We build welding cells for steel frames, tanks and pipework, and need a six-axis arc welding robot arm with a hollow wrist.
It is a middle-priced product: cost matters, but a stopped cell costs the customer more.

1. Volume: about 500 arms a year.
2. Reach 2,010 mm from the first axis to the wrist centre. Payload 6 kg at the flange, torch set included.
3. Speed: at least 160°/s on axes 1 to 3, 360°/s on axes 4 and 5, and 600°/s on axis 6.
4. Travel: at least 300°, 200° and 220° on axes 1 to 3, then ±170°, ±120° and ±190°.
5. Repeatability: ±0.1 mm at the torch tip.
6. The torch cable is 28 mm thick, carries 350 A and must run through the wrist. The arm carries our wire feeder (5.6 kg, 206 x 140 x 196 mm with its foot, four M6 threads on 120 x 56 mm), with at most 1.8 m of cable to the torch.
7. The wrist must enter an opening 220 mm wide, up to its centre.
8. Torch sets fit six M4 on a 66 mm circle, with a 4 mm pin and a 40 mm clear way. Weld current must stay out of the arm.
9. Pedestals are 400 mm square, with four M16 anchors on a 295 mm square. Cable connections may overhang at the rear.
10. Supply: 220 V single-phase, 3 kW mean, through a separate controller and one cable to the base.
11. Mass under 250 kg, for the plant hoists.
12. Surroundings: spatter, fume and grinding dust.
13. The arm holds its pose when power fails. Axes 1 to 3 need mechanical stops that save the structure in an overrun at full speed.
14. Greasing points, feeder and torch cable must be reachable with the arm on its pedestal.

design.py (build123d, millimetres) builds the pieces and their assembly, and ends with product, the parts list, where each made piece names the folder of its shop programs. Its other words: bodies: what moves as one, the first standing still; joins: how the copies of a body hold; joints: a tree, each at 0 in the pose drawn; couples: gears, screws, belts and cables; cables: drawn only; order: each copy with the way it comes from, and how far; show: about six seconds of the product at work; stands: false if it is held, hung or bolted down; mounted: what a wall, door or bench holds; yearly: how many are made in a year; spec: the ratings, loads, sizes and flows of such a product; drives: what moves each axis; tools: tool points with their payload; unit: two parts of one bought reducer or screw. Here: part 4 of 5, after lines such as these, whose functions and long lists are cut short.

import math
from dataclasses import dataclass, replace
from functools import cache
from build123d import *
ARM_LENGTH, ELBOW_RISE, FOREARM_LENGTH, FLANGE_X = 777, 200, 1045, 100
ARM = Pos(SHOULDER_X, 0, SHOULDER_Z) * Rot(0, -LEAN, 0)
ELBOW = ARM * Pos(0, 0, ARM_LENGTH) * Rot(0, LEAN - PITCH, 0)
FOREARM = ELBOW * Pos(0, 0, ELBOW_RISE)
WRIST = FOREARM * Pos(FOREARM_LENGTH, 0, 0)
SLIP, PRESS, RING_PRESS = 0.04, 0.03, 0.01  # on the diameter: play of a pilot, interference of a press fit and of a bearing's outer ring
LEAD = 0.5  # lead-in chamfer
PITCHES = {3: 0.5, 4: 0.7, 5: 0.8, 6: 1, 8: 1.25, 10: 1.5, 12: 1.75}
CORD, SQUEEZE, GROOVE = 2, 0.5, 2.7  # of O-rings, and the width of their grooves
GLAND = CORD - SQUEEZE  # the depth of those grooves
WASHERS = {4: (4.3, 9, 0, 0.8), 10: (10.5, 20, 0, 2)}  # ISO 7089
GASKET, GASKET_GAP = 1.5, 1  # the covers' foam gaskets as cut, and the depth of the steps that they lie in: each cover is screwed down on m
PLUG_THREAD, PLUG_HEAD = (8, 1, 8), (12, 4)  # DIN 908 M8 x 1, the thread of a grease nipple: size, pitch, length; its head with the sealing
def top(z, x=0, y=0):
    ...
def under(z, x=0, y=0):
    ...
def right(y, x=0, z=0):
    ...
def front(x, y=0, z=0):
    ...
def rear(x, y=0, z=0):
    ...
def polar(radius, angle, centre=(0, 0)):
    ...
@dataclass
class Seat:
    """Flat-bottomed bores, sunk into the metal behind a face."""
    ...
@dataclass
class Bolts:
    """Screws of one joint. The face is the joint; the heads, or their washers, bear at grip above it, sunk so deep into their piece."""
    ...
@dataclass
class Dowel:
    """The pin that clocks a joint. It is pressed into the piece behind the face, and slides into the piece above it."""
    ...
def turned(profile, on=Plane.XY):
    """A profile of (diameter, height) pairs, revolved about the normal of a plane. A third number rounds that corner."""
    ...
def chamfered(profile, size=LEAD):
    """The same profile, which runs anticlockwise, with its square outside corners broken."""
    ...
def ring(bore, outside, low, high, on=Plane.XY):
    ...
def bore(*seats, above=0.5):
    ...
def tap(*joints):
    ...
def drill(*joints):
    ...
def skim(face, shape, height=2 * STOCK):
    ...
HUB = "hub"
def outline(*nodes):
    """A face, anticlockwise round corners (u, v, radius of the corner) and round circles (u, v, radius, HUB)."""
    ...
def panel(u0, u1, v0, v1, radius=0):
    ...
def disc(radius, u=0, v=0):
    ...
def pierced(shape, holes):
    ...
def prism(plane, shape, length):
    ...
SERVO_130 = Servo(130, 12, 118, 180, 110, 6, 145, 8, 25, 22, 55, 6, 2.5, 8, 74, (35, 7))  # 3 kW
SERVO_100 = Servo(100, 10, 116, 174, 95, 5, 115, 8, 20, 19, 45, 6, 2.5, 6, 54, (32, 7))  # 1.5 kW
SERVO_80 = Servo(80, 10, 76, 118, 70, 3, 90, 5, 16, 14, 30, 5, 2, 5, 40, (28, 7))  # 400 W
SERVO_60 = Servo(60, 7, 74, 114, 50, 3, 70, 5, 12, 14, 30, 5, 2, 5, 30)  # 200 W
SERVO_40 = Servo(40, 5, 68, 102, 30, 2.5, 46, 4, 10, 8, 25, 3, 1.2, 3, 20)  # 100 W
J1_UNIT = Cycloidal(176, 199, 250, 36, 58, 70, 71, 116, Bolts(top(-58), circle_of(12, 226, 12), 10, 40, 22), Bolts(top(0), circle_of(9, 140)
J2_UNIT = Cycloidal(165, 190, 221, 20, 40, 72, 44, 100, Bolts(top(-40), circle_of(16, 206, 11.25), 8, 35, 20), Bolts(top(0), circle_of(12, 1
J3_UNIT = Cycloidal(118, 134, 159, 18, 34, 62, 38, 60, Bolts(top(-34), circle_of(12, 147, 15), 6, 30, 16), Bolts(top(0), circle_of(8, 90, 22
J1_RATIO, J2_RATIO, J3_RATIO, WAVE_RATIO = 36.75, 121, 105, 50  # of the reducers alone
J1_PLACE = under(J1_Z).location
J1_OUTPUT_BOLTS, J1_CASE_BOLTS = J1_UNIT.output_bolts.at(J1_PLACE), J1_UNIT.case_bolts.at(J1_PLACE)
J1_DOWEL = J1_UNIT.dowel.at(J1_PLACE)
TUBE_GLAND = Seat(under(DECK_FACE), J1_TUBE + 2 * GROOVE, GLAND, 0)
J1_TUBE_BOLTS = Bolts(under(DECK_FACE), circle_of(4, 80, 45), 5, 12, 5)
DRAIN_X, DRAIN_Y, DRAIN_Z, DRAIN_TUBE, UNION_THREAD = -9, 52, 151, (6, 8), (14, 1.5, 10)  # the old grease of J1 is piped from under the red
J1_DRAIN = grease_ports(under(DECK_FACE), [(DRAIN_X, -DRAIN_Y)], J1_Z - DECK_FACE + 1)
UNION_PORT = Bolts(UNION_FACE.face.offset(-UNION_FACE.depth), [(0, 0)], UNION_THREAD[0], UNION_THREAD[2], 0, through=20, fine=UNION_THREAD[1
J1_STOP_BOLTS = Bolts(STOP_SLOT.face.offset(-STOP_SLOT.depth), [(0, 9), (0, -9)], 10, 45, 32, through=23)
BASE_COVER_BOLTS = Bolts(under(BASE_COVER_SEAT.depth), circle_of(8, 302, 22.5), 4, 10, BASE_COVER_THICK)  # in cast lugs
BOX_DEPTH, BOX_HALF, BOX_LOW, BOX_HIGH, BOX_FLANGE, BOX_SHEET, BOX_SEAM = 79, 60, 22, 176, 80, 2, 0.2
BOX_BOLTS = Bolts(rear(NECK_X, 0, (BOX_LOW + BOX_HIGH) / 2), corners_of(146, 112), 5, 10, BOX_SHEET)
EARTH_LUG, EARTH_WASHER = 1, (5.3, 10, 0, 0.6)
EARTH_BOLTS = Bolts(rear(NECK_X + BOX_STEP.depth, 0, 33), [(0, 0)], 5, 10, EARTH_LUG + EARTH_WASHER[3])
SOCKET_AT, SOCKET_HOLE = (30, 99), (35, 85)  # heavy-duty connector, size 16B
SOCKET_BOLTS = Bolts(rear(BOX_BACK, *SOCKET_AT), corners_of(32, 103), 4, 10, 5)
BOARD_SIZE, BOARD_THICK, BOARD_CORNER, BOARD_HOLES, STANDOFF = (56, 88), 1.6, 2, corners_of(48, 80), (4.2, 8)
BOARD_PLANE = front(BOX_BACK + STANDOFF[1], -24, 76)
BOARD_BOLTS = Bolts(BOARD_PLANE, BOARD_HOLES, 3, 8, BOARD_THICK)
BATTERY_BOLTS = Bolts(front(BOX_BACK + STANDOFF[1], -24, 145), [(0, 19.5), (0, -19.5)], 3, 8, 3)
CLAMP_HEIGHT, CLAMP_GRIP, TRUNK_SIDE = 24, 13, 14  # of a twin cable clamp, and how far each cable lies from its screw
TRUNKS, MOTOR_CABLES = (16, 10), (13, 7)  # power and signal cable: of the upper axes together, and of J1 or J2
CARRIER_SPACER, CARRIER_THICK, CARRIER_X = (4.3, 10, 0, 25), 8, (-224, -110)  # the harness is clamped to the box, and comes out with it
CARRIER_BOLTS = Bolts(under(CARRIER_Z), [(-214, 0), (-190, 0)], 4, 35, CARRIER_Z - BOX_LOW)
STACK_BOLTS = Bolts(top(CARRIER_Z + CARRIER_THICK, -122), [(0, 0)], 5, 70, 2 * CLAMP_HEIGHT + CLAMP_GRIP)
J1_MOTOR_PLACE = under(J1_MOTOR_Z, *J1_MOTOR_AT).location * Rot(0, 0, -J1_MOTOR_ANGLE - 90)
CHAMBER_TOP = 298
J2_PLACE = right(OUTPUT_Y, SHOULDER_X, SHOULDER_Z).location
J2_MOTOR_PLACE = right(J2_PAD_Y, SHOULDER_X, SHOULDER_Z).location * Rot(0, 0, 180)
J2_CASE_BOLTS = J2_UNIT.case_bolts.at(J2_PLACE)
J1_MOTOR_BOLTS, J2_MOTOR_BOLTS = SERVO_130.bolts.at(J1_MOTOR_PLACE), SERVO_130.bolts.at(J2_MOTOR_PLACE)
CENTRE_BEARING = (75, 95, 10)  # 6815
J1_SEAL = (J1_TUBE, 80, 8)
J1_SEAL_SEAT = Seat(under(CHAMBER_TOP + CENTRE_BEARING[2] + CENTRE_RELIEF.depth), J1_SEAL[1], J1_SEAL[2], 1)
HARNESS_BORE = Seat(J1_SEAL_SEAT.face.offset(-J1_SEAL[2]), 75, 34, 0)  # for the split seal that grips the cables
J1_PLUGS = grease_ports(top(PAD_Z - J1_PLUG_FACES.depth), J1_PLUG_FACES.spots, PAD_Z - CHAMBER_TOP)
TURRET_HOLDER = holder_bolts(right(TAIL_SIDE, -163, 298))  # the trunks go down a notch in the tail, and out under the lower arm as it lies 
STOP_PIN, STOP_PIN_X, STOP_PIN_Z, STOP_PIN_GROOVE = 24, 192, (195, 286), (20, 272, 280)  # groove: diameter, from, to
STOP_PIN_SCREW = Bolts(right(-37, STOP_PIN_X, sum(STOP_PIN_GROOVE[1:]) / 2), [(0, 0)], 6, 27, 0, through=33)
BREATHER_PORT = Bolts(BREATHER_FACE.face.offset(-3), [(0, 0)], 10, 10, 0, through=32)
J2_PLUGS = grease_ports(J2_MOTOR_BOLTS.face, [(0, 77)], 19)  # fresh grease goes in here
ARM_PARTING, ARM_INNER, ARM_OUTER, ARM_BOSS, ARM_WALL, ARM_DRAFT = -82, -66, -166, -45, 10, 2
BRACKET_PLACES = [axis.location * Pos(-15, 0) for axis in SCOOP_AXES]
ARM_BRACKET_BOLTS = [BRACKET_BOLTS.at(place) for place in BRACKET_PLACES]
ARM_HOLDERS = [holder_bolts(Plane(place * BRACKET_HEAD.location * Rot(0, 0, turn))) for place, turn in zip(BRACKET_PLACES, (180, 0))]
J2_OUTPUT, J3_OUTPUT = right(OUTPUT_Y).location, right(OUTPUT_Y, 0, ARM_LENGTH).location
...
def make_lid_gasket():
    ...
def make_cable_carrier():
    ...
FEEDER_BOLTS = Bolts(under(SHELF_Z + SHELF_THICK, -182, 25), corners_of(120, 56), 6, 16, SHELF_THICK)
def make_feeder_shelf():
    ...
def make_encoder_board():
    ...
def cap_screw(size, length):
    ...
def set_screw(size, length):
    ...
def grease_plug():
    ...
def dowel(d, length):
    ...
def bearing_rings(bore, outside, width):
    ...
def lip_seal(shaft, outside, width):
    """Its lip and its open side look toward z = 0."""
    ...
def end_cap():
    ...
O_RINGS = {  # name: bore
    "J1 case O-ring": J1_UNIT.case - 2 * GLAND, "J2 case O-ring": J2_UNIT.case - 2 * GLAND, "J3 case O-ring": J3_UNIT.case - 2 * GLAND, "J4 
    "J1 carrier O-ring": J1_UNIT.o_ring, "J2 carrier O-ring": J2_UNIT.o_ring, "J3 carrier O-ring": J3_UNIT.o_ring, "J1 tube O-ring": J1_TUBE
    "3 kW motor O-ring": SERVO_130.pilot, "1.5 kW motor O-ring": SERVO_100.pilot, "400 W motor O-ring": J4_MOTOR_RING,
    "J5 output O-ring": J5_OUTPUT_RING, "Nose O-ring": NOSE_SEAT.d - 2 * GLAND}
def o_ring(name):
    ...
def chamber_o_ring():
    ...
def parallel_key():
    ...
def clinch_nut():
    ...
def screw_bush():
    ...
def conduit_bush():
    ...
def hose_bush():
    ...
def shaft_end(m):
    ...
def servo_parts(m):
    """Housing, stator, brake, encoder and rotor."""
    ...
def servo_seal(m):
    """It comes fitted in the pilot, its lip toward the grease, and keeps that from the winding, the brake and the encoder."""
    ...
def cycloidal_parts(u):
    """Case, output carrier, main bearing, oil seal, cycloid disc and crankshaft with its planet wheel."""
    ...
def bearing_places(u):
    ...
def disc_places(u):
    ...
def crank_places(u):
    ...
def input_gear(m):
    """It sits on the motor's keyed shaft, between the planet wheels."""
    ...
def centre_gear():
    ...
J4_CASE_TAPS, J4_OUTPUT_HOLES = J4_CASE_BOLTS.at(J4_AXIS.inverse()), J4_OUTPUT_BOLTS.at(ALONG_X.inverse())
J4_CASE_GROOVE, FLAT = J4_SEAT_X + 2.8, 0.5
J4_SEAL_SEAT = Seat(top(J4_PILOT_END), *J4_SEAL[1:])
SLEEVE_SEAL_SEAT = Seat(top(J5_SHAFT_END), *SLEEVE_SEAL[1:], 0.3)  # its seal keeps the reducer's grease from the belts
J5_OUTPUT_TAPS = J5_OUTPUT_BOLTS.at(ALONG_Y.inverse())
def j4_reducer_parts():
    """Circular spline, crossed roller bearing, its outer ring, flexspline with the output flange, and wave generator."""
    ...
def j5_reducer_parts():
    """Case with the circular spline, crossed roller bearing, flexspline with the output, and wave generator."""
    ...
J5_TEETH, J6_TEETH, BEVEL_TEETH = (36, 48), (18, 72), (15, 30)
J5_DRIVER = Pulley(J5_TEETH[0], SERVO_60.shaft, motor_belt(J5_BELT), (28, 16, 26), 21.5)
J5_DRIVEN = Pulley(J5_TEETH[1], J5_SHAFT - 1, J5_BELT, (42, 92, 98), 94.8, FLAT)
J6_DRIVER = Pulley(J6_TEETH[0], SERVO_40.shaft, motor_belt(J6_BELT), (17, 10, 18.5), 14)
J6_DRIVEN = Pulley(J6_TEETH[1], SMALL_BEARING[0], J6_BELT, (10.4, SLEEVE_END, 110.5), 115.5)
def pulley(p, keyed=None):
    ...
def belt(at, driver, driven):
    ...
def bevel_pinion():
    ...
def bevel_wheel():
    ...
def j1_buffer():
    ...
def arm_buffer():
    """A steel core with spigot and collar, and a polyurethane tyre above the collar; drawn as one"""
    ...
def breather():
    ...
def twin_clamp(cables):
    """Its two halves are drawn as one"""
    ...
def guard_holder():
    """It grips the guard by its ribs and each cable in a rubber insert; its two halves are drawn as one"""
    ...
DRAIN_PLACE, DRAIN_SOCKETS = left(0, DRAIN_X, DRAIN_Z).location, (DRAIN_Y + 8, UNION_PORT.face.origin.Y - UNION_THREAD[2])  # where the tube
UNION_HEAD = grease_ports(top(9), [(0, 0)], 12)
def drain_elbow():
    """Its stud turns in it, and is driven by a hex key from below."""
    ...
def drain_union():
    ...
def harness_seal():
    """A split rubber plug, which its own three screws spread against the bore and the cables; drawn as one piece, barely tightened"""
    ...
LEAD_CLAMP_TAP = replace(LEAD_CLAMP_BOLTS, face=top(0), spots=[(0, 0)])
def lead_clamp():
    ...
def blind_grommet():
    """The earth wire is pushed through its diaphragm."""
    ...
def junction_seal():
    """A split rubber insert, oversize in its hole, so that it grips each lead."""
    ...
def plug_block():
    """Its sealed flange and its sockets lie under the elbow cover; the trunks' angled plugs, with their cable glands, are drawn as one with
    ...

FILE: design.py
def base_socket():
    (w, h), face = SOCKET_HOLE, SOCKET_BOLTS.face
    with BuildPart() as socket:
        add(prism(face, panel(-21.5, 21.5, -56.5, 56.5, 4), SOCKET_BOLTS.grip))
        add(prism(face, panel(-21.5, 21.5, -46, 46, 5), 27))
        skim(face.offset(12), panel(-18, 18, -42, 42, 4), 15)
        add(prism(face.offset(-18), panel(1 - w / 2, w / 2 - 1, 1 - h / 2, h / 2 - 1, 3), 18))
        add(prism(face.offset(12), panel(12, 18, 30, 36), 12))  # coding key
        drill(SOCKET_BOLTS)
    return socket.part


def battery_pack():
    """The holder, whose walls lie between the cells and the screws, is drawn as one with its cells"""
    face = BATTERY_BOLTS.face
    with BuildPart() as pack:
        add(prism(face, panel(-28, 28, -23.5, 23.5, 3), BATTERY_BOLTS.grip))
        add(prism(face, panel(-28, 28, -15.5, 15.5, 2), 10))
        for v in (-7.6, 7.6):
            add(ring(0, 14.5, -25, 25, Plane(face.from_local_coords((0, v, 10)), face.z_dir, face.x_dir)))
        drill(BATTERY_BOLTS)
    return pack.part


def earth_lug():
    with BuildPart() as terminal:
        add(prism(top(0), pierced(outline((0, 0, 5, HUB), (14, 0, 3, HUB)), disc(2.65)), EARTH_LUG))
        add(ring(0, 5, 12, 22, front(0, 0, 2.6)))
    return terminal.part


FEEDER_X, FEEDER_Y, FEEDER_Z, OUTLET_X = (-302, -96), (-42, 98), (146, 304), -36
TORCH_CABLE_D = 28
CABLE_SOCKET = Seat(front(OUTLET_X, 0, ELBOW_RISE), TORCH_CABLE_D, 20)
JOG_BUTTON, FEEDER_PLUG = (22, 12, -18, 282), (20, 26, -22, 162)  # diameter, length, y, z

FEEDER_INLETS = [(16, 14, 0, ELBOW_RISE), (10, 18, 36, 170), (28, 10, 70, 180), (24, 12, 50, 240)]  # wire, gas, weld current and the control cable, on its back
KNOB_SPINDLE = Bolts(front(FEEDER_X[1], 56, 266), [(0, 0)], 8, 16, 0)


def feeder_case():
    (back, ahead), (near, far), (low, high) = FEEDER_X, FEEDER_Y, FEEDER_Z
    with BuildPart() as case:
        add(prism(right(far), panel(back, ahead, low, high, 7), far - near))
        fillet(case.faces().sort_by(Axis.Y)[0].edges() + case.faces().sort_by(Axis.Y)[-1].edges(), 4)
        add(prism(top(SHELF_Z + SHELF_THICK), panel(-256, -106, near + 14, far - 18, 6), low - SHELF_Z - SHELF_THICK + 1))  # insulating foot
        for z in range(192, 250, 12):  # vents
            for x0, x1 in ((-288, -232), (-204, -124)):
                skim(right(near + 3), panel(x0, x1, z, z + 5, 2), 3)
        add(ring(0, 18, 0, 1.5, right(near, -218, 206)))  # the door's lock
        add(turned([(0, ahead), (56, ahead), (56, ahead + 8), (38, ahead + 10), (38, OUTLET_X - 24), (46, OUTLET_X - 24), (46, OUTLET_X - 8), (38, OUTLET_X), (0, OUTLET_X)], front(0, 0, ELBOW_RISE)))
        for d, length, y, z in (JOG_BUTTON, FEEDER_PLUG):
            add(turned(chamfered([(0, 0), (d, 0), (d, length), (0, length)], 2), front(ahead, y, z)))
        for d, length, y, z in FEEDER_INLETS:
            add(ring(0.45 * d, d, 0, length, rear(back, y, z)))
        bore(CABLE_SOCKET)
        tap(FEEDER_BOLTS, KNOB_SPINDLE)
    return case.part


def pressure_knob():
    return turned([(0, -KNOB_SPINDLE.length), (KNOB_SPINDLE.size, -KNOB_SPINDLE.length), (KNOB_SPINDLE.size, 0), (50, 0), (56, 4), (56, 28), (44, 34), (0, 34)])


SENSOR_END, BODY_END, NECK_BEND, NECK_ANGLE, NECK_D, NOZZLE = SENSOR_X + 46, 294, 372, 31, 15, (18, 98, 128)
# The torch sits on a spigot, is clocked by a pin, and is drawn on by a union nut: it comes back to the same tool point
TORCH_SPIGOT, TORCH_THREAD, TORCH_FACE, TORCH_COLLAR, NUT_END = (30, 16), (48, 1.5), SENSOR_END + 11, (45, 7), 222
TORCH_DOWEL = Dowel(top(TORCH_FACE), polar(19.3, 90), 4, 8)
NOZZLE_PLANE = Plane((NECK_BEND, 0, 0), (0, 1, 0), (math.cos(math.radians(NECK_ANGLE)), 0, -math.sin(math.radians(NECK_ANGLE))))


def shock_sensor():
    with BuildPart() as sensor:
        add(turned(chamfered([(0, SENSOR_X + 6), (30, SENSOR_X + 6), (30, SENSOR_X - 4), (HOSE_WAY - SLIP, SENSOR_X - 4), (HOSE_WAY - SLIP, SENSOR_X), (75, SENSOR_X), (75, SENSOR_X + 14), (55, SENSOR_X + 14),
                              (55, SENSOR_END), (TORCH_THREAD[0], SENSOR_END), (TORCH_THREAD[0], TORCH_FACE), (0, TORCH_FACE)], 1)))
        bore(Seat(top(TORCH_FACE), TORCH_SPIGOT[0], TORCH_SPIGOT[1] + 3), SENSOR_DOWEL.loose, TORCH_DOWEL.tight)
        drill(SENSOR_BOLTS)
    return sensor.part


def torch_nut():
    shoulder = TORCH_FACE + TORCH_COLLAR[1]
    with BuildPart() as nut:
        add(turned(chamfered([(TORCH_THREAD[0], SENSOR_END + 2.5), (55, SENSOR_END + 2.5), (55, NUT_END), (37, NUT_END), (37, shoulder), (TORCH_THREAD[0], shoulder)])))
        with BuildSketch(top(SENSOR_END + 6)):
            with PolarLocations(29.5, 12):
                Circle(3)
        extrude(amount=NUT_END - SENSOR_END, mode=Mode.SUBTRACT)
    return nut.part


def torch_parts():
    """Body with its boot, gooseneck, gas nozzle and contact tip."""
    (d, length), (collar, thick) = TORCH_SPIGOT, TORCH_COLLAR
    with BuildPart() as body:
        add(turned([(0, TORCH_FACE - length), (d - 1, TORCH_FACE - length), (d - SLIP, TORCH_FACE - length + LEAD), (d - SLIP, TORCH_FACE), (collar, TORCH_FACE), (collar, TORCH_FACE + thick), (36, TORCH_FACE + thick),
                    (36, NUT_END + 1), (50, NUT_END + 1), (50, 230), (53, 232), (50, 252), (44, 258), (44, 266), (36, 278), (33, 280), (36, 283), (36, BODY_END - 2), (30, BODY_END), (0, BODY_END)], front(0)))
        bore(TORCH_DOWEL.at(ALONG_X).loose)
    with BuildPart() as neck:
        with BuildLine():
            FilletPolyline((BODY_END, 0, 0), (NECK_BEND, 0, 0), NOZZLE_PLANE.from_local_coords((0, 0, NOZZLE[0])), radius=55)
        with BuildSketch(front(BODY_END)):
            Circle(NECK_D / 2)
        sweep()
    start, middle, end = NOZZLE
    nozzle = turned([(0, start), (16, start), (16, start + 22), (20, start + 26), (20, middle), (0, middle)], NOZZLE_PLANE)
    return body.part, neck.part, nozzle, turned([(0, middle), (18, middle), (15, end), (11, end), (11, end - 8), (5, end - 8), (4, end), (0, end)], NOZZLE_PLANE)


# ---------------------------------------------------------------- Where the copies sit
FLOOR, FLIP = Location(), Rot(180, 0, 0)
J2_MOTOR, J3_MOTOR, J4_MOTOR = J2_MOTOR_PLACE, ELBOW * J3_MOTOR_PLACE, ELBOW * J4_MOTOR_PLACE
J1_MOTOR, J5_MOTOR, J6_MOTOR = J1_MOTOR_PLACE, FOREARM * J5_MOTOR_PLACE, FOREARM * J6_MOTOR_PLACE
J3_REDUCER, ROLL, BEND, TWIST, LAYSHAFT = ELBOW * J3_PLACE, FOREARM * ALONG_X, WRIST * ALONG_Y, WRIST * ALONG_X, WRIST * LAY_PLACE
J4_WHEEL_TURN = Rot(0, 0, 180 / J4_WHEEL_TEETH)  # a gap faces the pinion
IN_GROOVE = Pos(0, 0, CORD / 2 - GLAND)  # an O-ring, from the face that has its groove
BEVEL_PINION_PLACE = BEND * Pos(0, 0, -LAY_Y)
LEAD_CLAMP_PLACE = LEAD_CLAMP_BOLTS.heads[0] * Pos(0, 0, -LID_THICK)
END_WASHERS = {8: (9, 28, 0, 3), 5: (5.5, 18, 0, 2)}


def end_screw(m, head, length):
    return Bolts(top(m.shaft_length), [(0, 0)], m.end_screw, length, head - m.shaft_length)


SCREWS = {  # name: the body that carries it, a frame, the joint in that frame
    "J1 carrier screw": ("base", FLOOR, J1_OUTPUT_BOLTS), "J1 tube screw": ("base", FLOOR, J1_TUBE_BOLTS), "J1 buffer screw": ("base", FLOOR, J1_STOP_BOLTS),
    "Box screw": ("base", FLOOR, BOX_BOLTS), "Earth screw": ("base", FLOOR, EARTH_BOLTS), "Socket screw": ("base", FLOOR, SOCKET_BOLTS),
    "Board screw": ("base", FLOOR, BOARD_BOLTS), "Battery screw": ("base", FLOOR, BATTERY_BOLTS),
    "Cable carrier screw": ("base", FLOOR, CARRIER_BOLTS), "Clamp stack screw": ("base", FLOOR, STACK_BOLTS), "Base cover screw": ("base", FLOOR, BASE_COVER_BOLTS),
    "J1 case screw": ("turret", FLOOR, J1_CASE_BOLTS), "J1 motor screw": ("turret", FLOOR, J1_MOTOR_BOLTS),
    "J2 case screw": ("turret", FLOOR, J2_CASE_BOLTS), "J2 motor screw": ("turret", FLOOR, J2_MOTOR_BOLTS),
    "J1 pinion screw": ("J1 rotor", J1_MOTOR, end_screw(SERVO_130, J1_WASHER_Z + END_WASHERS[8][3], 20)),
    "J2 input screw": ("J2 rotor", J2_MOTOR, end_screw(SERVO_130, SERVO_130.shaft_length + 7, 20)),
    "J2 output screw": ("lower arm", ARM, J2_OUTPUT_BOLTS), "J3 output screw": ("lower arm", ARM, J3_OUTPUT_BOLTS),
    "Arm buffer screw": ("lower arm", ARM, BUFFER_BOLTS), "Arm earth screw": ("lower arm", ARM, ARM_EARTH_BOLTS),
    "Lower bracket screw": ("lower arm", ARM, ARM_BRACKET_BOLTS[0]), "Upper bracket screw": ("lower arm", ARM, ARM_BRACKET_BOLTS[1]), "Turret holder screw": ("turret", FLOOR, TURRET_HOLDER),
    "Lower holder screw": ("lower arm", ARM, ARM_HOLDERS[0]), "Upper holder screw": ("lower arm", ARM, ARM_HOLDERS[1]), "Elbow holder screw": ("elbow", ELBOW, ELBOW_HOLDER),
    "J3 case screw": ("elbow", ELBOW, J3_CASE_BOLTS), "J3 motor screw": ("elbow", ELBOW, J3_MOTOR_BOLTS),
    "J3 input screw": ("J3 rotor", J3_MOTOR, end_screw(SERVO_100, SERVO_100.shaft_length + 7, 16)),
    "J4 case screw": ("elbow", ELBOW, J4_CASE_BOLTS), "J4 plate screw": ("elbow", ELBOW, J4_PLATE_BOLTS), "J4 motor screw": ("elbow", ELBOW, J4_MOTOR_BOLTS),
    "J4 pinion screw": ("J4 rotor", J4_MOTOR, end_screw(SERVO_80, J4_WASHER_Z + END_WASHERS[5][3], 12)),
    "J4 wheel screw": ("J4 input", ROLL * J4_WHEEL_TURN, J4_WHEEL_BOLTS),
    "Junction plate screw": ("elbow", ELBOW, JUNCTION_BOLTS), "Elbow cover screw": ("elbow", ELBOW, HOOD_BOLTS),
    "Elbow earth screw": ("elbow", ELBOW, HOOD_EARTH_BOLTS), "Plug block screw": ("elbow", ELBOW, PLUG_BLOCK_BOLTS),
    "Shelf screw": ("elbow", ELBOW, SHELF_BOLTS), "Feeder screw": ("elbow", ELBOW, FEEDER_BOLTS), "J4 tube screw": ("elbow", ROLL, J4_TUBE_BOLTS), "Conduit screw": ("elbow", ROLL, CONDUIT_BOLTS),
    "J4 output screw": ("forearm", FOREARM, J4_OUTPUT_BOLTS), "J5 case screw": ("forearm", FOREARM, J5_CASE_BOLTS),
    "J5 motor screw": ("forearm", FOREARM, J5_MOTOR_BOLTS), "J6 motor screw": ("forearm", FOREARM, J6_MOTOR_BOLTS),
    "J5 plate screw": ("forearm", FOREARM, J5_PLATE_BOLTS), "J6 plate screw": ("forearm", FOREARM, J6_PLATE_BOLTS),
    "Belt cover screw": ("forearm", FOREARM, COVER_BOLTS), "Lid screw": ("forearm", FOREARM, LID_BOLTS), "Lead clamp screw": ("forearm", FOREARM, LEAD_CLAMP_BOLTS),
    "J5 output screw": ("wrist", WRIST, J5_OUTPUT_BOLTS), "Sleeve screw": ("wrist", BEND, SLEEVE_BOLTS), "Nose screw": ("wrist", WRIST, NOSE_BOLTS), "Bevel wheel screw": ("layshaft", LAYSHAFT, LAY_END_BOLT),
    "Flange screw": ("flange", TWIST, FLANGE_BOLTS), "Torch mount screw": ("flange", TWIST, TORCH_BOLTS), "Sensor screw": ("flange", TWIST, SENSOR_BOLTS),
}
LOCKED = ("J1 pinion screw", "J2 input screw", "J3 input screw", "J4 pinion screw", "J4 wheel screw", "J4 motor screw", "J5 motor screw", "J6 motor screw", "J5 case screw", "Sleeve screw",
          "Nose screw", "Flange screw", "Torch mount screw", "Shelf screw", "Feeder screw", "J1 buffer screw", "Arm buffer screw", "J1 tube screw", "J4 tube screw",
          "J2 output screw", "J3 output screw", "J5 output screw", "Bevel wheel screw", "J4 output screw", "Conduit screw", "Box screw", "Base cover screw", "Elbow cover screw", "Belt cover screw", "Lid screw",
          "Lower bracket screw", "Upper bracket screw", "Turret holder screw", "Lower holder screw", "Upper holder screw", "Elbow holder screw")
SEALED = ("J2 motor screw", "J3 motor screw", "Cartridge set screw")  # their holes run on into the grease
PAINTED = ("J2 case screw", "J3 case screw", "Arm buffer screw", "J2 output screw", "J3 output screw", "Elbow cover screw", "Belt cover screw", "Lid screw", "Lead clamp screw", "Nose screw", "J5 output screw",
           "Lower bracket screw", "Upper bracket screw")
SET_SCREWS = {  # name: the body that carries it, size, length, places
    "J5 driver set screw": ("J5 rotor", 3, 4, [J5_MOTOR * J5_DRIVER.screw_place]), "J5 pulley set screw": ("J5 input", 3, 4, [BEND * J5_DRIVEN.screw_place]),
    "J6 driver set screw": ("J6 rotor", 3, 4, [J6_MOTOR * J6_DRIVER.screw_place]), "J6 pulley set screw": ("cross shaft", 3, 4, [BEND * J6_DRIVEN.screw_place]),
    "Stop pin set screw": ("turret", 6, 20, [STOP_PIN_SCREW.heads[0] * Pos(0, 0, STOP_PIN_GROOVE[0] / 2 + 20 + STOP_PIN_SCREW.face.origin.Y)]),
    "Cartridge set screw": ("wrist", 6, 12, [WRIST * at * Pos(0, 0, CARTRIDGE_FLAT + 12 - CARTRIDGE_SCREWS.face.origin.Z) for at in CARTRIDGE_SCREWS.heads]),
}
PLUGS = {  # name: the body that carries it, places
    "J1 grease plug": ("turret", J1_PLUGS.heads), "J1 drain plug": ("base", [UNION_PORT.heads[0] * UNION_HEAD.heads[0]]), "J2 grease plug": ("turret", J2_PLUGS.heads),
    "J3 grease plug": ("elbow", [ELBOW * at for at in J3_PLUGS.heads]), "J4 grease plug": ("elbow", [ELBOW * at for at in J4_PLUGS.heads]),
    "Arm drain plug": ("lower arm", [ARM * port.heads[0] for port in ARM_PLUGS]),
}
EARTH_LUGS = [EARTH_BOLTS.face.location, ARM * ARM_EARTH_BOLTS.face.location * Pos(*ARM_EARTH_BOLTS.spots[0]) * Rot(0, 0, 64), ELBOW * HOOD_FACE.location * Pos(*HOOD_EARTH_BOLTS.spots[0]) * Rot(0, 0, -100)]
HOLDER_PLACES = [frame * bolts.face.location for frame, bolts in zip((FLOOR, ARM, ARM, ELBOW), (TURRET_HOLDER, *ARM_HOLDERS, ELBOW_HOLDER))]


def heads(name):
    if name not in SCREWS:
        return {**SET_SCREWS, **PLUGS}[name][-1]
    _, frame, bolts = SCREWS[name]
    return [frame * head for head in bolts.heads]


def washers(*names):
    sizes = WASHERS[SCREWS[names[0]][2].size]
    washer = ring(*sizes)
    return [at * Pos(0, 0, -sizes[3]) * washer for name in names for at in heads(name)]


def screw(name):
    return set_screw(*SET_SCREWS[name][1:3]) if name in SET_SCREWS else cap_screw(SCREWS[name][2].size, SCREWS[name][2].length)


def seated(seat, depth=None):
    """The places on the floor of a seat, looking out of it."""
    return [seat.face.location * Pos(u, v, -(seat.depth if depth is None else depth)) for u, v in seat.spots]


def case_seal(u):
    return Pos(0, 0, -u.flange_to - 5)


def pinned(frame, *pins):
    return [frame * seated(pin.tight, pin.length / 2)[0] * dowel(pin.d, pin.length) for pin in pins]


if __name__ == "__main__":
    large, medium, roll, small, tiny = (servo_parts(m) for m in (SERVO_130, SERVO_100, SERVO_80, SERVO_60, SERVO_40))
    j1, j2, j3, j4, j5 = *(cycloidal_parts(u) for u in (J1_UNIT, J2_UNIT, J3_UNIT)), j4_reducer_parts(), j5_reducer_parts()
    centre_bearing, small_bearing, gear_bearing, j6_bearing = (bearing_rings(*sizes) for sizes in (CENTRE_BEARING, SMALL_BEARING, GEAR_BEARING, J6_BEARING))
    buffer, motor_clamp, bracket, holder, torch = arm_buffer(), twin_clamp(MOTOR_CABLES), make_guard_bracket(), guard_holder(), torch_parts()
    port_grommet, stack = blind_grommet(), [STACK_BOLTS.face.offset(k * CLAMP_HEIGHT).location for k in range(3)]
    gear_bearing_places = [BEND * Pos(0, 0, CROSS_BEARINGS[0])] + [LAYSHAFT * Pos(0, 0, x) for x in (CARTRIDGE_X[0], SPACER_X[1])]
    assembly = Compound(children=[
        FLOOR * make_base(),  # Base-1
        FLOOR * make_j1_guard_tube(),  # J1 guard tube-1
        TUBE_GLAND.face.location * IN_GROOVE * o_ring("J1 tube O-ring"),  # J1 tube O-ring-1
        FLOOR * j1_buffer(),  # J1 buffer-1
        J1_DRAIN.heads[0] * drain_elbow(),  # Drain elbow-1
        DRAIN_PLACE * ring(*DRAIN_TUBE, *DRAIN_SOCKETS),  # Drain tube-1
        UNION_PORT.heads[0] * drain_union(),  # Drain union-1
        *pinned(FLOOR, J1_DOWEL),  # J1 dowel
        BASE_COVER_BOLTS.face.offset(-GASKET_GAP).location * make_base_gasket(),  # Base gasket-1
        BASE_COVER_BOLTS.face.location * make_base_cover(),  # Base cover-1
        BOX_BOLTS.face.offset(-GASKET_GAP).location * make_box_gasket(),  # Box gasket-1
        FLOOR * make_connector_box(),  # Connector box-1
        FLOOR * base_socket(),  # Base socket-1
        FLOOR * battery_pack(),  # Battery pack-1
        BOARD_PLANE.location * make_encoder_board(),  # Encoder board-1
        *[at * Pos(0, 0, -b.grip - STANDOFF[1]) * ring(3, STANDOFF[0], 0, STANDOFF[1]) for b in (BOARD_BOLTS, BATTERY_BOLTS) for at in b.heads],  # Standoff
        *[at * Pos(0, 0, -SOCKET_BOLTS.grip - BOX_SHEET) * FLIP * clinch_nut() for at in SOCKET_BOLTS.heads],  # Clinch nut
        FLOOR * make_cable_carrier(),  # Cable carrier-1
        *[at * Pos(0, 0, -CARRIER_BOLTS.grip) * ring(*CARRIER_SPACER) for at in CARRIER_BOLTS.heads],  # Carrier spacer
        stack[0] * twin_clamp(TRUNKS),  # Harness clamp-1
        *[at * motor_clamp for at in stack[1:]],  # Motor cable clamp
        *[at * earth_lug() for at in EARTH_LUGS],  # Earth lug
        *[at * Pos(0, 0, EARTH_LUG) * ring(*EARTH_WASHER) for at in EARTH_LUGS],  # Earth washer
        FLOOR * make_turret(),  # Turret-1
        Pos(STOP_PIN_X, 0) * make_j1_stop_pin(),  # J1 stop pin-1
        J1_PLACE * j1[0],  # J1 reducer case-1
        J1_PLACE * j1[1],  # J1 reducer carrier-1
        *[J1_PLACE * at * j1[2] for at in bearing_places(J1_UNIT)],  # J1 main bearing
        J1_PLACE * j1[3],  # J1 reducer oil seal-1
        *[J1_PLACE * at * j1[4] for at in disc_places(J1_UNIT)],  # J1 cycloid disc
        *[J1_PLACE * at * j1[5] for at in crank_places(J1_UNIT)],  # J1 crankshaft
        FLOOR * centre_gear(),  # J1 centre gear-1
        J1_PLACE * Pos(0, 0, -J1_UNIT.length) * ring(CENTRE_BEARING[0] + SLIP, CENTRE_BEARING[1], 0, CENTRE_BEARING[2]),  # J1 lower gear bearing-1
        Pos(0, 0, CHAMBER_TOP) * centre_bearing[0],  # Centre bearing inner ring-1
        Pos(0, 0, CHAMBER_TOP) * centre_bearing[1],  # Centre bearing outer ring-1
        Pos(0, 0, J1_SEAL_SEAT.face.origin.Z) * lip_seal(*J1_SEAL),  # J1 tube seal-1
        J1_PLACE * case_seal(J1_UNIT) * o_ring("J1 case O-ring"),  # J1 case O-ring-1
        J1_PLACE * IN_GROOVE * o_ring("J1 carrier O-ring"),  # J1 carrier O-ring-1
        FLOOR * harness_seal(),  # Harness seal-1
        J1_MOTOR * make_j1_pinion(),  # J1 pinion-1
        J1_MOTOR * Pos(0, 0, J1_WASHER_Z) * ring(*END_WASHERS[8]),  # J1 pinion washer-1
        *[at * large[0] for at in (J1_MOTOR, J2_MOTOR)],  # 3 kW motor housing
        *[at * large[1] for at in (J1_MOTOR, J2_MOTOR)],  # 3 kW motor stator
        *[at * large[2] for at in (J1_MOTOR, J2_MOTOR)],  # 3 kW motor brake
        *[at * large[3] for at in (J1_MOTOR, J2_MOTOR)],  # 3 kW motor encoder
        *[at * large[4] for at in (J1_MOTOR, J2_MOTOR)],  # 3 kW motor rotor
        *[at * servo_seal(SERVO_130) for at in (J1_MOTOR, J2_MOTOR)],  # 3 kW motor oil seal
        *[at * FLIP * IN_GROOVE * o_ring("3 kW motor O-ring") for at in (J1_MOTOR, J2_MOTOR)],  # 3 kW motor O-ring
        BREATHER_PORT.heads[0] * breather(),  # Breather-1
        J2_PLACE * j2[0],  # J2 reducer case-1
        ARM * J2_OUTPUT * j2[1],  # J2 reducer carrier-1
        *[J2_PLACE * at * j2[2] for at in bearing_places(J2_UNIT)],  # J2 main bearing
        J2_PLACE * j2[3],  # J2 reducer oil seal-1
        *[ARM * J2_OUTPUT * at * j2[4] for at in disc_places(J2_UNIT)],  # J2 cycloid disc
        *[ARM * J2_OUTPUT * at * j2[5] for at in crank_places(J2_UNIT)],  # J2 crankshaft
        J2_MOTOR * input_gear(SERVO_130),  # J2 input gear-1
        J2_PLACE * case_seal(J2_UNIT) * o_ring("J2 case O-ring"),  # J2 case O-ring-1
        ARM * J2_OUTPUT * IN_GROOVE * o_ring("J2 carrier O-ring"),  # J2 carrier O-ring-1
        ARM * make_lower_arm(),  # Lower arm-1
        *[ARM * at * buffer for at in seated(BUFFER_SEATS)],  # Arm buffer
        *pinned(ARM, *ARM_DOWELS),  # Arm dowel
        *washers("J2 output screw"),  # J2 output washer
        *washers("J3 output screw"),  # J3 output washer
        *[ARM * at * port_grommet for at in seated(PORT_SEATS, 0)],  # Arm grommet
        *[ARM * at * bracket for at in BRACKET_PLACES],  # Guard bracket
        *[at * holder for at in HOLDER_PLACES],  # Guard holder
        ELBOW * make_elbow(),  # Elbow housing-1
        J3_REDUCER * j3[0],  # J3 reducer case-1
        ARM * J3_OUTPUT * j3[1],  # J3 reducer carrier-1
        *[J3_REDUCER * at * j3[2] for at in bearing_places(J3_UNIT)],  # J3 main bearing
        J3_REDUCER * j3[3],  # J3 reducer oil seal-1
        *[ARM * J3_OUTPUT * at * j3[4] for at in disc_places(J3_UNIT)],  # J3 cycloid disc
        *[ARM * J3_OUTPUT * at * j3[5] for at in crank_places(J3_UNIT)],  # J3 crankshaft
        J3_MOTOR * input_gear(SERVO_100),  # J3 input gear-1
        J3_REDUCER * case_seal(J3_UNIT) * o_ring("J3 case O-ring"),  # J3 case O-ring-1
        ARM * J3_OUTPUT * IN_GROOVE * o_ring("J3 carrier O-ring"),  # J3 carrier O-ring-1
        J3_MOTOR * medium[0],  # 1.5 kW motor housing-1
        J3_MOTOR * medium[1],  # 1.5 kW motor stator-1
        J3_MOTOR * medium[2],  # 1.5 kW motor brake-1
        J3_MOTOR * medium[3],  # 1.5 kW motor encoder-1
        J3_MOTOR * medium[4],  # 1.5 kW motor rotor-1
        J3_MOTOR * servo_seal(SERVO_100),  # 1.5 kW motor oil seal-1
        J3_MOTOR * FLIP * IN_GROOVE * o_ring("1.5 kW motor O-ring"),  # 1.5 kW motor O-ring-1
        ROLL * j4[0],  # J4 circular spline-1
        ROLL * j4[1],  # J4 crossed roller bearing-1
        ROLL * j4[2],  # J4 bearing outer ring-1
        ROLL * j4[3],  # J4 flexspline-1
        ROLL * J4_WHEEL_TURN * j4[4],  # J4 wave generator-1
        ROLL * J4_WHEEL_TURN * make_j4_wheel(),  # J4 wheel-1
        ROLL * make_j4_guard_tube(),  # J4 guard tube-1
        ROLL * Pos(0, 0, J4_CASE_GROOVE) * o_ring("J4 case O-ring"),  # J4 case O-ring-1
        ELBOW * J4_PLATE_OUT.location * IN_GROOVE * o_ring("J4 tube O-ring"),  # J4 tube O-ring-1
        ELBOW * J4_PLATE_IN.location * IN_GROOVE * chamber_o_ring(),  # J4 plate O-ring-1
        J4_MOTOR * FLIP * IN_GROOVE * o_ring("400 W motor O-ring"),  # 400 W motor O-ring-1
        ELBOW * make_j4_motor_plate(),  # J4 motor plate-1
        *[ELBOW * at * dowel(6, 16) for at in seated(J4_DOWELS)],  # J4 dowel
        ROLL * seated(J4_SEAL_SEAT)[0] * lip_seal(*J4_SEAL),  # J4 tube seal-1
        J4_MOTOR * make_j4_pinion(),  # J4 pinion-1
        J4_MOTOR * Pos(0, 0, J4_WASHER_Z) * ring(*END_WASHERS[5]),  # J4 pinion washer-1
        J4_MOTOR * roll[0],  # 400 W motor housing-1
        J4_MOTOR * roll[1],  # 400 W motor stator-1
        J4_MOTOR * roll[2],  # 400 W motor brake-1
        J4_MOTOR * roll[3],  # 400 W motor encoder-1
        J4_MOTOR * roll[4],  # 400 W motor rotor-1

        J4_MOTOR * servo_seal(SERVO_80),  # 400 W motor oil seal-1
        ELBOW * JUNCTION_PLANE.location * make_junction_plate(),  # Junction plate-1
        ELBOW * HOOD_FACE.location * Pos(*JUNCTION_HOLE[:2]) * junction_seal(),  # Junction grommet-1
        ELBOW * BLOCK_FACE.location * plug_block(),  # Plug block-1
        ELBOW * HOOD_FACE.location * make_elbow_gasket(),  # Elbow gasket-1
        ELBOW * make_elbow_cover(),  # Elbow cover-1
        ELBOW * make_feeder_shelf(),  # Feeder shelf-1
        ELBOW * feeder_case(),  # Wire feeder-1
        ELBOW * KNOB_SPINDLE.heads[0] * pressure_knob(),  # Feeder pressure knob-1
        ROLL * make_torch_conduit(),  # Torch conduit-1
        ROLL * make_lead_guide(),  # Lead guide-1
        *washers("Conduit screw"),  # Conduit washer
        FOREARM * make_forearm(),  # Forearm-1
        *pinned(FOREARM, J4_DOWEL),  # Forearm dowel
        ROLL * Pos(0, 0, BUSH_X) * conduit_bush(),  # Conduit bush-1
        FOREARM * COVER_BOLTS.face.offset(-GASKET_GAP).location * make_belt_cover_gasket(),  # Belt cover gasket-1
        FOREARM * LID_PLANE.offset(-GASKET_GAP).location * make_lid_gasket(),  # Lid gasket-1
        FOREARM * make_belt_cover(),  # Belt cover-1
        FOREARM * LID_PLANE.location * make_motor_lid(),  # Motor lid-1
        FOREARM * LEAD_CLAMP_PLACE * lead_clamp(),  # Lead clamp-1
        FOREARM * J5_PLATE_BOLTS.face.location * make_j5_motor_plate(),  # J5 motor plate-1
        FOREARM * J6_PLATE_BOLTS.face.location * make_j6_motor_plate(),  # J6 motor plate-1
        *washers("J5 plate screw", "J6 plate screw"),  # Plate washer
        J5_MOTOR * small[0],  # 200 W motor housing-1
        J5_MOTOR * small[1],  # 200 W motor stator-1
        J5_MOTOR * small[2],  # 200 W motor brake-1
        J5_MOTOR * small[3],  # 200 W motor encoder-1
        J5_MOTOR * small[4],  # 200 W motor rotor-1
        J6_MOTOR * tiny[0],  # 100 W motor housing-1
        J6_MOTOR * tiny[1],  # 100 W motor stator-1
        J6_MOTOR * tiny[2],  # 100 W motor brake-1
        J6_MOTOR * tiny[3],  # 100 W motor encoder-1
        J6_MOTOR * tiny[4],  # 100 W motor rotor-1
        J5_MOTOR * pulley(J5_DRIVER, SERVO_60),  # J5 driver pulley-1
        J6_MOTOR * pulley(J6_DRIVER, SERVO_40),  # J6 driver pulley-1
        BEND * pulley(J5_DRIVEN),  # J5 driven pulley-1
        BEND * pulley(J6_DRIVEN, WRIST_SHAFT),  # J6 driven pulley-1
        FOREARM * belt(J5_MOTOR_AT, J5_DRIVER, J5_DRIVEN),  # J5 belt-1
        FOREARM * belt(J6_MOTOR_AT, J6_DRIVER, J6_DRIVEN),  # J6 belt-1
        BEND * j5[0],  # J5 circular spline-1
        BEND * j5[1],  # J5 crossed roller bearing-1
        BEND * j5[2],  # J5 flexspline-1
        BEND * j5[3],  # J5 wave generator-1
        BEND * under(-J5_OUTPUT_Y).location * IN_GROOVE * o_ring("J5 output O-ring"),  # J5 output O-ring-1
        BEND * make_cross_shaft_sleeve(),  # Cross shaft sleeve-1
        BEND * seated(SLEEVE_SEAL_SEAT)[0] * lip_seal(*SLEEVE_SEAL),  # Sleeve seal-1
        BEND * make_cross_shaft(),  # Cross shaft-1
        BEND * Pos(0, 0, CROSS_BEARINGS[1]) * small_bearing[0],  # Wrist bearing inner ring-1
        BEND * Pos(0, 0, CROSS_BEARINGS[1]) * small_bearing[1],  # Wrist bearing outer ring-1
        *[at * gear_bearing[0] for at in gear_bearing_places],  # Gear bearing inner ring
        *[at * gear_bearing[1] for at in gear_bearing_places],  # Gear bearing outer ring
        BEVEL_PINION_PLACE * bevel_pinion(),  # Bevel pinion-1
        BEND * KEY_SIDE.location * Pos(*PIN_HOLE.spots[0]) * ring(1.2, PIN_HOLE.d, -6, 6),  # Spring pin-1
        *[at * KEY_FLOOR.location * Pos(along, 0) * parallel_key() for at, along in ((BEND, CROSS_KEY), (LAYSHAFT, LAY_KEY))],  # Key
        LAYSHAFT * bevel_wheel(),  # Bevel wheel-1
        LAYSHAFT * under(BEVEL_WHEEL_FACE).location * ring(*LAY_WASHER),  # Bevel wheel washer-1
        WRIST * make_wrist_body(),  # Wrist body-1
        *pinned(WRIST, J5_DOWEL),  # Wrist dowel
        *washers("J5 output screw"),  # J5 output washer
        WRIST * seated(CAP_SEAT)[0] * end_cap(),  # Wrist end cap-1
        LAYSHAFT * make_layshaft_cartridge(),  # Layshaft cartridge-1
        LAYSHAFT * Pos(0, ECCENTRIC, CARTRIDGE_X[1]) * ring(*LAY_SHIM),  # Cartridge shim-1
        WRIST * HOSE_BORE.face.location * hose_bush(),  # Hose bush-1
        LAYSHAFT * make_j6_pinion_shaft(),  # J6 pinion shaft-1
        LAYSHAFT * make_bearing_spacer(),  # Bearing spacer-1
        TWIST * Pos(0, 0, J6_GEAR_X - 2) * FLIP * lip_seal(*REAR_SEAL),  # Ring gear seal-1
        TWIST * make_j6_ring_gear(),  # J6 ring gear-1
        TWIST * Pos(0, 0, J6_BEARING_X) * j6_bearing[0],  # J6 bearing inner ring-1
        TWIST * Pos(0, 0, J6_BEARING_X) * j6_bearing[1],  # J6 bearing outer ring-1
        TWIST * make_wrist_nose(),  # Wrist nose-1
        TWIST * Pos(0, 0, NOSE_GROOVE) * o_ring("Nose O-ring"),  # Nose O-ring-1
        TWIST * Pos(0, 0, NOSE_FRONT - NOSE_SEAL[2]) * lip_seal(*NOSE_SEAL),  # Flange seal-1
        TWIST * make_tool_flange(),  # Tool flange-1
        *[TWIST * at * dowel(4, 10) for at in seated(TOOL_DOWEL) + seated(SECOND_DOWEL)],  # Tool dowel
        TWIST * make_insulating_disc(),  # Insulating disc-1
        TWIST * make_torch_mount(),  # Torch mount-1
        *pinned(TWIST, SENSOR_DOWEL),  # Sensor dowel
        *[TWIST * at * screw_bush() for at in seated(BUSH_ROOMS)],  # Insulating bush
        TWIST * shock_sensor(),  # Shock sensor-1
        *pinned(TWIST, TORCH_DOWEL),  # Torch dowel
        TWIST * torch_nut(),  # Torch nut-1
        WRIST * torch[0],  # Torch body-1
        WRIST * torch[1],  # Torch neck-1
        WRIST * torch[2],  # Gas nozzle-1
        WRIST * torch[3],  # Nozzle tip-1
        *[at * screw("J1 carrier screw") for at in heads("J1 carrier screw")],  # J1 carrier screw
        *[at * screw("J1 tube screw") for at in heads("J1 tube screw")],  # J1 tube screw
        *[at * screw("J1 buffer screw") for at in heads("J1 buffer screw")],  # J1 buffer screw
        *[at * screw("Box screw") for at in heads("Box screw")],  # Box screw
        *[at * screw("Earth screw") for at in heads("Earth screw")],  # Earth screw
        *[at * screw("Socket screw") for at in heads("Socket screw")],  # Socket screw
        *[at * screw("Board screw") for at in heads("Board screw")],  # Board screw
        *[at * screw("Battery screw") for at in heads("Battery screw")],  # Battery screw
        *[at * screw("Cable carrier screw") for at in heads("Cable carrier screw")],  # Cable carrier screw
        *[at * screw("Clamp stack screw") for at in heads("Clamp stack screw")],  # Clamp stack screw
        *[at * screw("Base cover screw") for at in heads("Base cover screw")],  # Base cover screw
        *[at * screw("J1 case screw") for at in heads("J1 case screw")],  # J1 case screw
        *[at * screw("J1 motor screw") for at in heads("J1 motor screw")],  # J1 motor screw
        *[at * screw("J2 case screw") for at in heads("J2 case screw")],  # J2 case screw
        *[at * screw("J2 motor screw") for at in heads("J2 motor screw")],  # J2 motor screw
        *[at * screw("J1 pinion screw") for at in heads("J1 pinion screw")],  # J1 pinion screw
        *[at * screw("J2 input screw") for at in heads("J2 input screw")],  # J2 input screw
        *[at * screw("J2 output screw") for at in heads("J2 output screw")],  # J2 output screw
        *[at * screw("J3 output screw") for at in heads("J3 output screw")],  # J3 output screw
        *[at * screw("Arm buffer screw") for at in heads("Arm buffer screw")],  # Arm buffer screw
        *[at * screw("Lower bracket screw") for at in heads("Lower bracket screw")],  # Lower bracket screw
        *[at * screw("Upper bracket screw") for at in heads("Upper bracket screw")],  # Upper bracket screw
        *[at * screw("Turret holder screw") for at in heads("Turret holder screw")],  # Turret holder screw
        *[at * screw("Lower holder screw") for at in heads("Lower holder screw")],  # Lower holder screw
        *[at * screw("Upper holder screw") for at in heads("Upper holder screw")],  # Upper holder screw
        *[at * screw("Elbow holder screw") for at in heads("Elbow holder screw")],  # Elbow holder screw
        *[at * screw("Arm earth screw") for at in heads("Arm earth screw")],  # Arm earth screw
        *[at * screw("J3 case screw") for at in heads("J3 case screw")],  # J3 case screw
        *[at * screw("J3 motor screw") for at in heads("J3 motor screw")],  # J3 motor screw
        *[at * screw("J3 input screw") for at in heads("J3 input screw")],  # J3 input screw
        *[at * screw("J4 case screw") for at in heads("J4 case screw")],  # J4 case screw
        *[at * screw("J4 plate screw") for at in heads("J4 plate screw")],  # J4 plate screw
        *[at * screw("J4 motor screw") for at in heads("J4 motor screw")],  # J4 motor screw
        *[at * screw("J4 pinion screw") for at in heads("J4 pinion screw")],  # J4 pinion screw
        *[at * screw("J4 wheel screw") for at in heads("J4 wheel screw")],  # J4 wheel screw
        *[at * screw("Junction plate screw") for at in heads("Junction plate screw")],  # Junction plate screw
        *[at * screw("Elbow cover screw") for at in heads("Elbow cover screw")],  # Elbow cover screw
        *[at * screw("Elbow earth screw") for at in heads("Elbow earth screw")],  # Elbow earth screw
        *[at * screw("Plug block screw") for at in heads("Plug block screw")],  # Plug block screw
        *[at * screw("Shelf screw") for at in heads("Shelf screw")],  # Shelf screw
        *[at * screw("Feeder screw") for at in heads("Feeder screw")],  # Feeder screw
        *[at * screw("J4 output screw") for at in heads("J4 output screw")],  # J4 output screw
        *[at * screw("J4 tube screw") for at in heads("J4 tube screw")],  # J4 tube screw
        *[at * screw("Conduit screw") for at in heads("Conduit screw")],  # Conduit screw
        *[at * screw("J5 case screw") for at in heads("J5 case screw")],  # J5 case screw
        *[at * screw("J5 motor screw") for at in heads("J5 motor screw")],  # J5 motor screw
        *[at * screw("J6 motor screw") for at in heads("J6 motor screw")],  # J6 motor screw
        *[at * screw("J5 plate screw") for at in heads("J5 plate screw")],  # J5 plate screw
        *[at * screw("J6 plate screw") for at in heads("J6 plate screw")],  # J6 plate screw
        *[at * screw("Belt cover screw") for at in heads("Belt cover screw")],  # Belt cover screw
        *[at * screw("Lid screw") for at in heads("Lid screw")],  # Lid screw
        *[at * screw("Lead clamp screw") for at in heads("Lead clamp screw")],  # Lead clamp screw
        *[at * screw("J5 output screw") for at in heads("J5 output screw")],  # J5 output screw
        *[at * screw("Sleeve screw") for at in heads("Sleeve screw")],  # Sleeve screw
        *[at * screw("Nose screw") for at in heads("Nose screw")],  # Nose screw
        *[at * screw("Bevel wheel screw") for at in heads("Bevel wheel screw")],  # Bevel wheel screw
        *[at * screw("Flange screw") for at in heads("Flange screw")],  # Flange screw
        *[at * screw("Torch mount screw") for at in heads("Torch mount screw")],  # Torch mount screw
        *[at * screw("Sensor screw") for at in heads("Sensor screw")],  # Sensor screw
        *[at * grease_plug() for at in heads("J1 grease plug")],  # J1 grease plug
        *[at * grease_plug() for at in heads("J1 drain plug")],  # J1 drain plug
        *[at * grease_plug() for at in heads("J2 grease plug")],  # J2 grease plug
        *[at * grease_plug() for at in heads("J3 grease plug")],  # J3 grease plug
        *[at * grease_plug() for at in heads("J4 grease plug")],  # J4 grease plug
        *[at * grease_plug() for at in heads("Arm drain plug")],  # Arm drain plug
        *[at * screw("J5 driver set screw") for at in heads("J5 driver set screw")],  # J5 driver set screw
        *[at * screw("J5 pulley set screw") for at in heads("J5 pulley set screw")],  # J5 pulley set screw
        *[at * screw("J6 driver set screw") for at in heads("J6 driver set screw")],  # J6 driver set screw
        *[at * screw("J6 pulley set screw") for at in heads("J6 pulley set screw")],  # J6 pulley set screw
        *[at * screw("Cartridge set screw") for at in heads("Cartridge set screw")],  # Cartridge set screw
        *[at * screw("Stop pin set screw") for at in heads("Stop pin set screw")],  # Stop pin set screw
    ])


# ---------------------------------------------------------------- Product
def point(frame, *xyz):
    return [round(v, 3) + 0.0 for v in (frame * Pos(*xyz or (0, 0, 0))).position]


def way(frame, x=0, y=0, z=0):
    return [round(v, 6) + 0.0 for v in (frame * Pos(x, y, z)).position - frame.position]


def copies(name, count=None):
    return [f"{name}-{k + 1}" for k in range(count or len(heads(name)))]


def one(*names):
    return [f"{name}-1" for name in names]


def unit(bought, parts, finish="steel", material="steel"):
    return {name: {"bought": bought, "material": material, "finish": finish, "grams": grams, **(more[0] if more else {})} for name, (grams, *more) in parts.items()}


def tapped(*joints):
    return {"threads": [hole for bolts in joints for hole in bolts.threads()]}


def thread(male, d, pitch, start, end, axis=Axis.Z):
    return {"threads": [{"male": male, "d": d, "pitch": pitch, "from": list(axis.direction * start), "to": list(axis.direction * end)}]}


def servo_unit(size, m, torque, brake, grams):
    bought = f"AC servo motor {size}, {torque} N m, 5000 rpm max, {m.square} flange, with {'shaft oil seal, ' if m.seal else ''}24 V brake {brake} N m and multi-turn absolute encoder"
    looks = ({"finish": DARK, "material": "aluminium"}, {"finish": "copper"}, {}, {"finish": "black plastic", "material": "PA6"}, tapped(shaft_end(m)), RUBBER)
    return unit(bought, {f"{size} motor {part}": data for part, *data in zip(("housing", "stator", "brake", "encoder", "rotor", "oil seal"), grams, looks)})


def cycloidal_unit(axis, u, bought, inputs, grams):
    parts = ("reducer case", "reducer carrier", "main bearing", "reducer oil seal", "cycloid disc", "crankshaft", *inputs)
    looks = ({"finish": BLUE}, tapped(u.output_bolts), {}, RUBBER, {}, {}, {}, {})
    return unit(bought, {f"{axis} {part}": data for part, *data in zip(parts, grams, looks)})


def seal_piece(sizes):
    return {"bought": "radial shaft seal DIN 3760 {} x {} x {}".format(*sizes), "grams": 12, **RUBBER}


def thread_care(name):
    return " with thread sealant" if name in SEALED else " with thread lock" if name in LOCKED or name in SET_SCREWS else ""


def plastic(bought, grams, material="PA6"):
    return {"bought": bought, "material": material, "finish": "black plastic", "grams": grams}


def pulley_piece(p, grams):
    return {"bought": f"timing pulley HTD 3M, {p.teeth} teeth, bore {p.bore}", "material": "aluminium", "finish": "aluminium", "grams": grams, **tapped(p.screw)}


BLUE, DARK, RUBBER = "#3d9cc9 paint", "#2c2c2e paint", {"material": "rubber NBR", "finish": "black rubber"}
IRON, CAST, BAR, GEAR, SHAFT, SHEET, FOAM = "ductile iron", "aluminium A356", "aluminium 6061-T6", "case-hardening steel 16MnCr5", "alloy steel 42CrMo4", "mild steel S235", "foam"
TUBE_STEEL, PIN_STEEL, SINTERED, LAMINATE = "steel C45", "structural steel S355", "PA12", "phenolic laminate"
MADE = {  # the foundry treats the A356 castings to T6 before they are milled; that is listed as part of casting
    "Base": (IRON, DARK), "Turret": (IRON, BLUE), "Lower arm": (CAST, BLUE), "Elbow housing": (CAST, BLUE), "Elbow cover": (CAST, BLUE), "Forearm": (CAST, BLUE),
    "Belt cover": (CAST, BLUE), "Wrist body": (CAST, BLUE), "Wrist nose": (BAR, BLUE), "J4 motor plate": (BAR, BLUE),
    "Connector box": (SHEET, DARK), "Cable carrier": (BAR, "aluminium"), "Feeder shelf": (SHEET, DARK), "Junction plate": (SHEET, BLUE), "Motor lid": (SHEET, BLUE),
    "J5 motor plate": (SHEET, "zinc steel"), "J6 motor plate": (SHEET, "zinc steel"), "J1 guard tube": (TUBE_STEEL, "blackened steel"), "J4 guard tube": (TUBE_STEEL, "blackened steel"),
    "J1 stop pin": (PIN_STEEL, BLUE), "Guard bracket": (SHEET, BLUE), "Torch conduit": (LAMINATE, "black plastic"), "Lead guide": (SINTERED, "black plastic"),
    "J1 pinion": (GEAR, "steel"), "J4 pinion": (GEAR, "steel"), "J4 wheel": (GEAR, "steel"), "J6 pinion shaft": (GEAR, "steel"), "J6 ring gear": (GEAR, "steel"),
    "Base cover": (SHEET, DARK), **{f"{cover} gasket": (FOAM, "black rubber") for cover in ("Base", "Box", "Elbow", "Belt cover", "Lid")},
    "Cross shaft": (SHAFT, "steel"), "Cross shaft sleeve": (SHAFT, "steel"), "Bearing spacer": (SHAFT, "steel"), "Layshaft cartridge": (SHAFT, "steel"), "Tool flange": (SHAFT, "blackened steel"),
    "Insulating disc": ("acetal (POM)", "white plastic"), "Torch mount": (BAR, DARK), "Encoder board": ("FR4", "green plastic"),
}
DOWELS = {"J1 dowel": J1_DOWEL, "Arm dowel": ARM_DOWELS[0], "Forearm dowel": J4_DOWEL, "Wrist dowel": J5_DOWEL, "Sensor dowel": SENSOR_DOWEL, "Torch dowel": TORCH_DOWEL}
J1_REDUCER_NAME, TORCH_NAME = f"hollow cycloidal reducer, size 100C, {J1_RATIO}:1, 980 N m, with centre gear", "robot MIG torch 350 A, air-cooled"
PIECES = {
    **{name: {"folder": name.lower().replace(" ", "_"), "material": material, "finish": finish} for name, (material, finish) in MADE.items()},
    **{name: {"bought": f"ISO4762 M{bolts.size}x{bolts.length}" + thread_care(name), "finish": BLUE if name in PAINTED else "blackened steel"} for name, (_, _, bolts) in SCREWS.items()},
    **{name: {"bought": f"ISO4026 M{size}x{length}" + thread_care(name)} for name, (_, size, length, _) in SET_SCREWS.items()},
    **{name: {"bought": "screw plug DIN 908 M8 x 1 with sealing ring", "material": "steel", "finish": "zinc steel", "grams": 6, **thread(True, *PLUG_THREAD[:2], 0, -PLUG_THREAD[2])} for name in PLUGS},
    **servo_unit("3 kW", SERVO_130, 9.55, 12, (2400, 3500, 1150, 110, 2500, 6)), **servo_unit("1.5 kW", SERVO_100, 4.9, 8, (1400, 2000, 620, 60, 1350, 5)),
    **servo_unit("400 W", SERVO_80, 1.27, 2.5, (750, 1000, 330, 25, 520, 4)), **servo_unit("200 W", SERVO_60, 0.64, 1.3, (360, 480, 150, 12, 300)), **servo_unit("100 W", SERVO_40, 0.32, 0.35, (160, 230, 58, 4, 160)),
    **cycloidal_unit("J1", J1_UNIT, J1_REDUCER_NAME, ["centre gear", "lower gear bearing"], (5800, 5500, 480, 20, 1700, 160, 3100, 150)),
    **cycloidal_unit("J2", J2_UNIT, f"cycloidal reducer, size 100N, {J2_RATIO}:1, 1000 N m, with input gear", ["input gear"], (4300, 4900, 440, 20, 1550, 200, 330)),
    **cycloidal_unit("J3", J3_UNIT, f"cycloidal reducer, size 42N, {J3_RATIO}:1, 412 N m, with input gear", ["input gear"], (1750, 2400, 300, 15, 560, 100, 190)),
    **unit(f"large-bore hollow strain wave reducer, size 32, {WAVE_RATIO}:1, bore {J4_TUBE + 1}, with a crossed roller bearing of {J4_FLANGE} for 580 N m", {"J4 circular spline": (515, tapped(J4_CASE_TAPS)),
           "J4 crossed roller bearing": (900,), "J4 bearing outer ring": (660,), "J4 flexspline": (1130,), "J4 wave generator": (640, tapped(J4_WHEEL_BOLTS))}),
    **unit(f"hollow strain wave reducer, size 20, {WAVE_RATIO}:1", {"J5 circular spline": (230,), "J5 crossed roller bearing": (110,),
           "J5 flexspline": (420, tapped(J5_OUTPUT_TAPS, SLEEVE_BOLTS)), "J5 wave generator": (170,)}),
    **unit("deep groove ball bearing 6815, 75 x 95 x 10", {"Centre bearing inner ring": (55,), "Centre bearing outer ring": (95,)}),
    **unit("thin crossed roller bearing, 60 x 76 x 8", {"J6 bearing inner ring": (30,), "J6 bearing outer ring": (60,)}),
    "Wrist bearing inner ring": {"bought": "BEARING 688"}, "Wrist bearing outer ring": {"bought": "BEARING 688"},
    "Gear bearing inner ring": {"bought": "BEARING 608"}, "Gear bearing outer ring": {"bought": "BEARING 608"},
    "J1 tube seal": seal_piece(J1_SEAL), "J4 tube seal": seal_piece(J4_SEAL), "Ring gear seal": seal_piece(REAR_SEAL), "Flange seal": seal_piece(NOSE_SEAL),
    "Sleeve seal": {**seal_piece(SLEEVE_SEAL), "grams": 2}, "Wrist end cap": {"bought": "sealing end cap {} x {}".format(*END_CAP), "grams": 6, **RUBBER},
    **{name: {"bought": f"ORING {bore:g}x{CORD}", **RUBBER} for name, bore in O_RINGS.items()},
    "J4 plate O-ring": {"bought": f"O-ring 145 x {CORD}, laid round the chamber", "grams": 2, **RUBBER},
    "Key": {"bought": f"parallel key DIN 6885 A {KEY_WIDTH} x {KEY_WIDTH} x {KEY_LENGTH}", "material": "steel", "grams": 0.3},
    "Spring pin": {"bought": f"spring pin ISO 8752 {PIN_HOLE.d} x 12", "material": "spring steel", "grams": 0.19},
    "J2 output washer": {"bought": "ISO7089 M10", "finish": BLUE}, "J3 output washer": {"bought": "ISO7089 M10", "finish": BLUE}, "J5 output washer": {"bought": "ISO7089 M4", "finish": BLUE},  # 300 HV
    "Bevel wheel washer": {"bought": "large washer {0} x {1} x {3}".format(*LAY_WASHER), "material": "steel", "grams": 0.8},
    "Cartridge shim": {"bought": "shim ring DIN 988 19 x 26 x 0.5", "material": "steel", "grams": 1},
    **{name: {"bought": f"ISO2338 {pin.d}x{pin.length}"} for name, pin in DOWELS.items()},
    "Plate washer": {"bought": "ISO7089 M4"}, "Conduit washer": {"bought": "ISO7089 M4"}, "Clinch nut": {"bought": "CLINCH M4"}, "Earth washer": {"bought": "serrated lock washer DIN 6798 A M5", "material": "steel", "grams": 0.26},
    "Carrier spacer": {"bought": "spacer sleeve {1} x {0} x {3}".format(*CARRIER_SPACER), "material": "aluminium", "finish": "aluminium", "grams": 4},
    "J1 pinion washer": {"bought": "washer ISO 7094 M8", "material": "steel", "grams": 13}, "J4 pinion washer": {"bought": "washer ISO 7094 M5", "material": "steel", "grams": 3.6},
    "J4 dowel": {"bought": "ISO2338 6x16"}, "Tool dowel": {"bought": "ISO2338 4x10"}, "Standoff": {"bought": f"STANDOFF M3x{STANDOFF[1]}"},
    "J5 driver pulley": pulley_piece(J5_DRIVER, 35), "J5 driven pulley": pulley_piece(J5_DRIVEN, 36), "J6 driver pulley": pulley_piece(J6_DRIVER, 10), "J6 driven pulley": pulley_piece(J6_DRIVEN, 105),
    "J5 belt": {"bought": "timing belt HTD 3M, 9 wide, 795 long", "grams": 18, **RUBBER}, "J6 belt": {"bought": "timing belt HTD 3M, 9 wide, 669 long", "grams": 15, **RUBBER},
    "Bevel pinion": {"bought": f"hardened and lapped bevel gear, module 1, {BEVEL_TEETH[0]} teeth", "material": "steel", "finish": "steel", "grams": 9},
    "Bevel wheel": {"bought": f"hardened and lapped bevel gear, module 1, {BEVEL_TEETH[1]} teeth", "material": "steel", "finish": "steel", "grams": 32},
    "J1 buffer": {"bought": "polyurethane stop buffer on a steel core, 32 x 36 x 32", "material": "steel", "finish": "black rubber", "grams": 180},
    "Arm buffer": {"bought": "polyurethane stop buffer on a steel core with spigot, 44 x 21", "material": "steel", "finish": "black rubber", "grams": 170},
    "Breather": {"bought": "breather plug M10 with thread sealant", "material": "steel", "finish": BLUE, "grams": 45, **thread(True, 10, PITCHES[10], 0, -10)},
    "Harness clamp": plastic("twin cable clamp, {} and {}".format(*TRUNKS), 17), "Motor cable clamp": plastic("twin cable clamp, {} and {}".format(*MOTOR_CABLES), 19),
    "Lead clamp": {**plastic(f"cable clamp for four leads of {LEAD_D}, with a brass thread M4", 13), **tapped(LEAD_CLAMP_TAP)},
    "Harness seal": {"bought": f"split compression seal for six cables in a bore of {HARNESS_BORE.d}", "grams": 190, **RUBBER},
    "Hose bush": plastic(f"flanged plain bush {HOSE_WAY} x {HOSE_BUSH[0]} x {HOSE_BUSH[2]}", 9, "acetal (POM)"), "Insulating bush": plastic("insulating shoulder bush M4", 0.3, "PPS-GF40"),
    "Arm grommet": {"bought": f"diaphragm grommet {PORT_SEATS.d} x {ARM_WALL}", "grams": 16, **RUBBER}, "Junction grommet": {"bought": f"split cable grommet for nine leads, {2 * JUNCTION_HOLE[2]} x {JUNCTION_PLATE}", "grams": 15, **RUBBER},
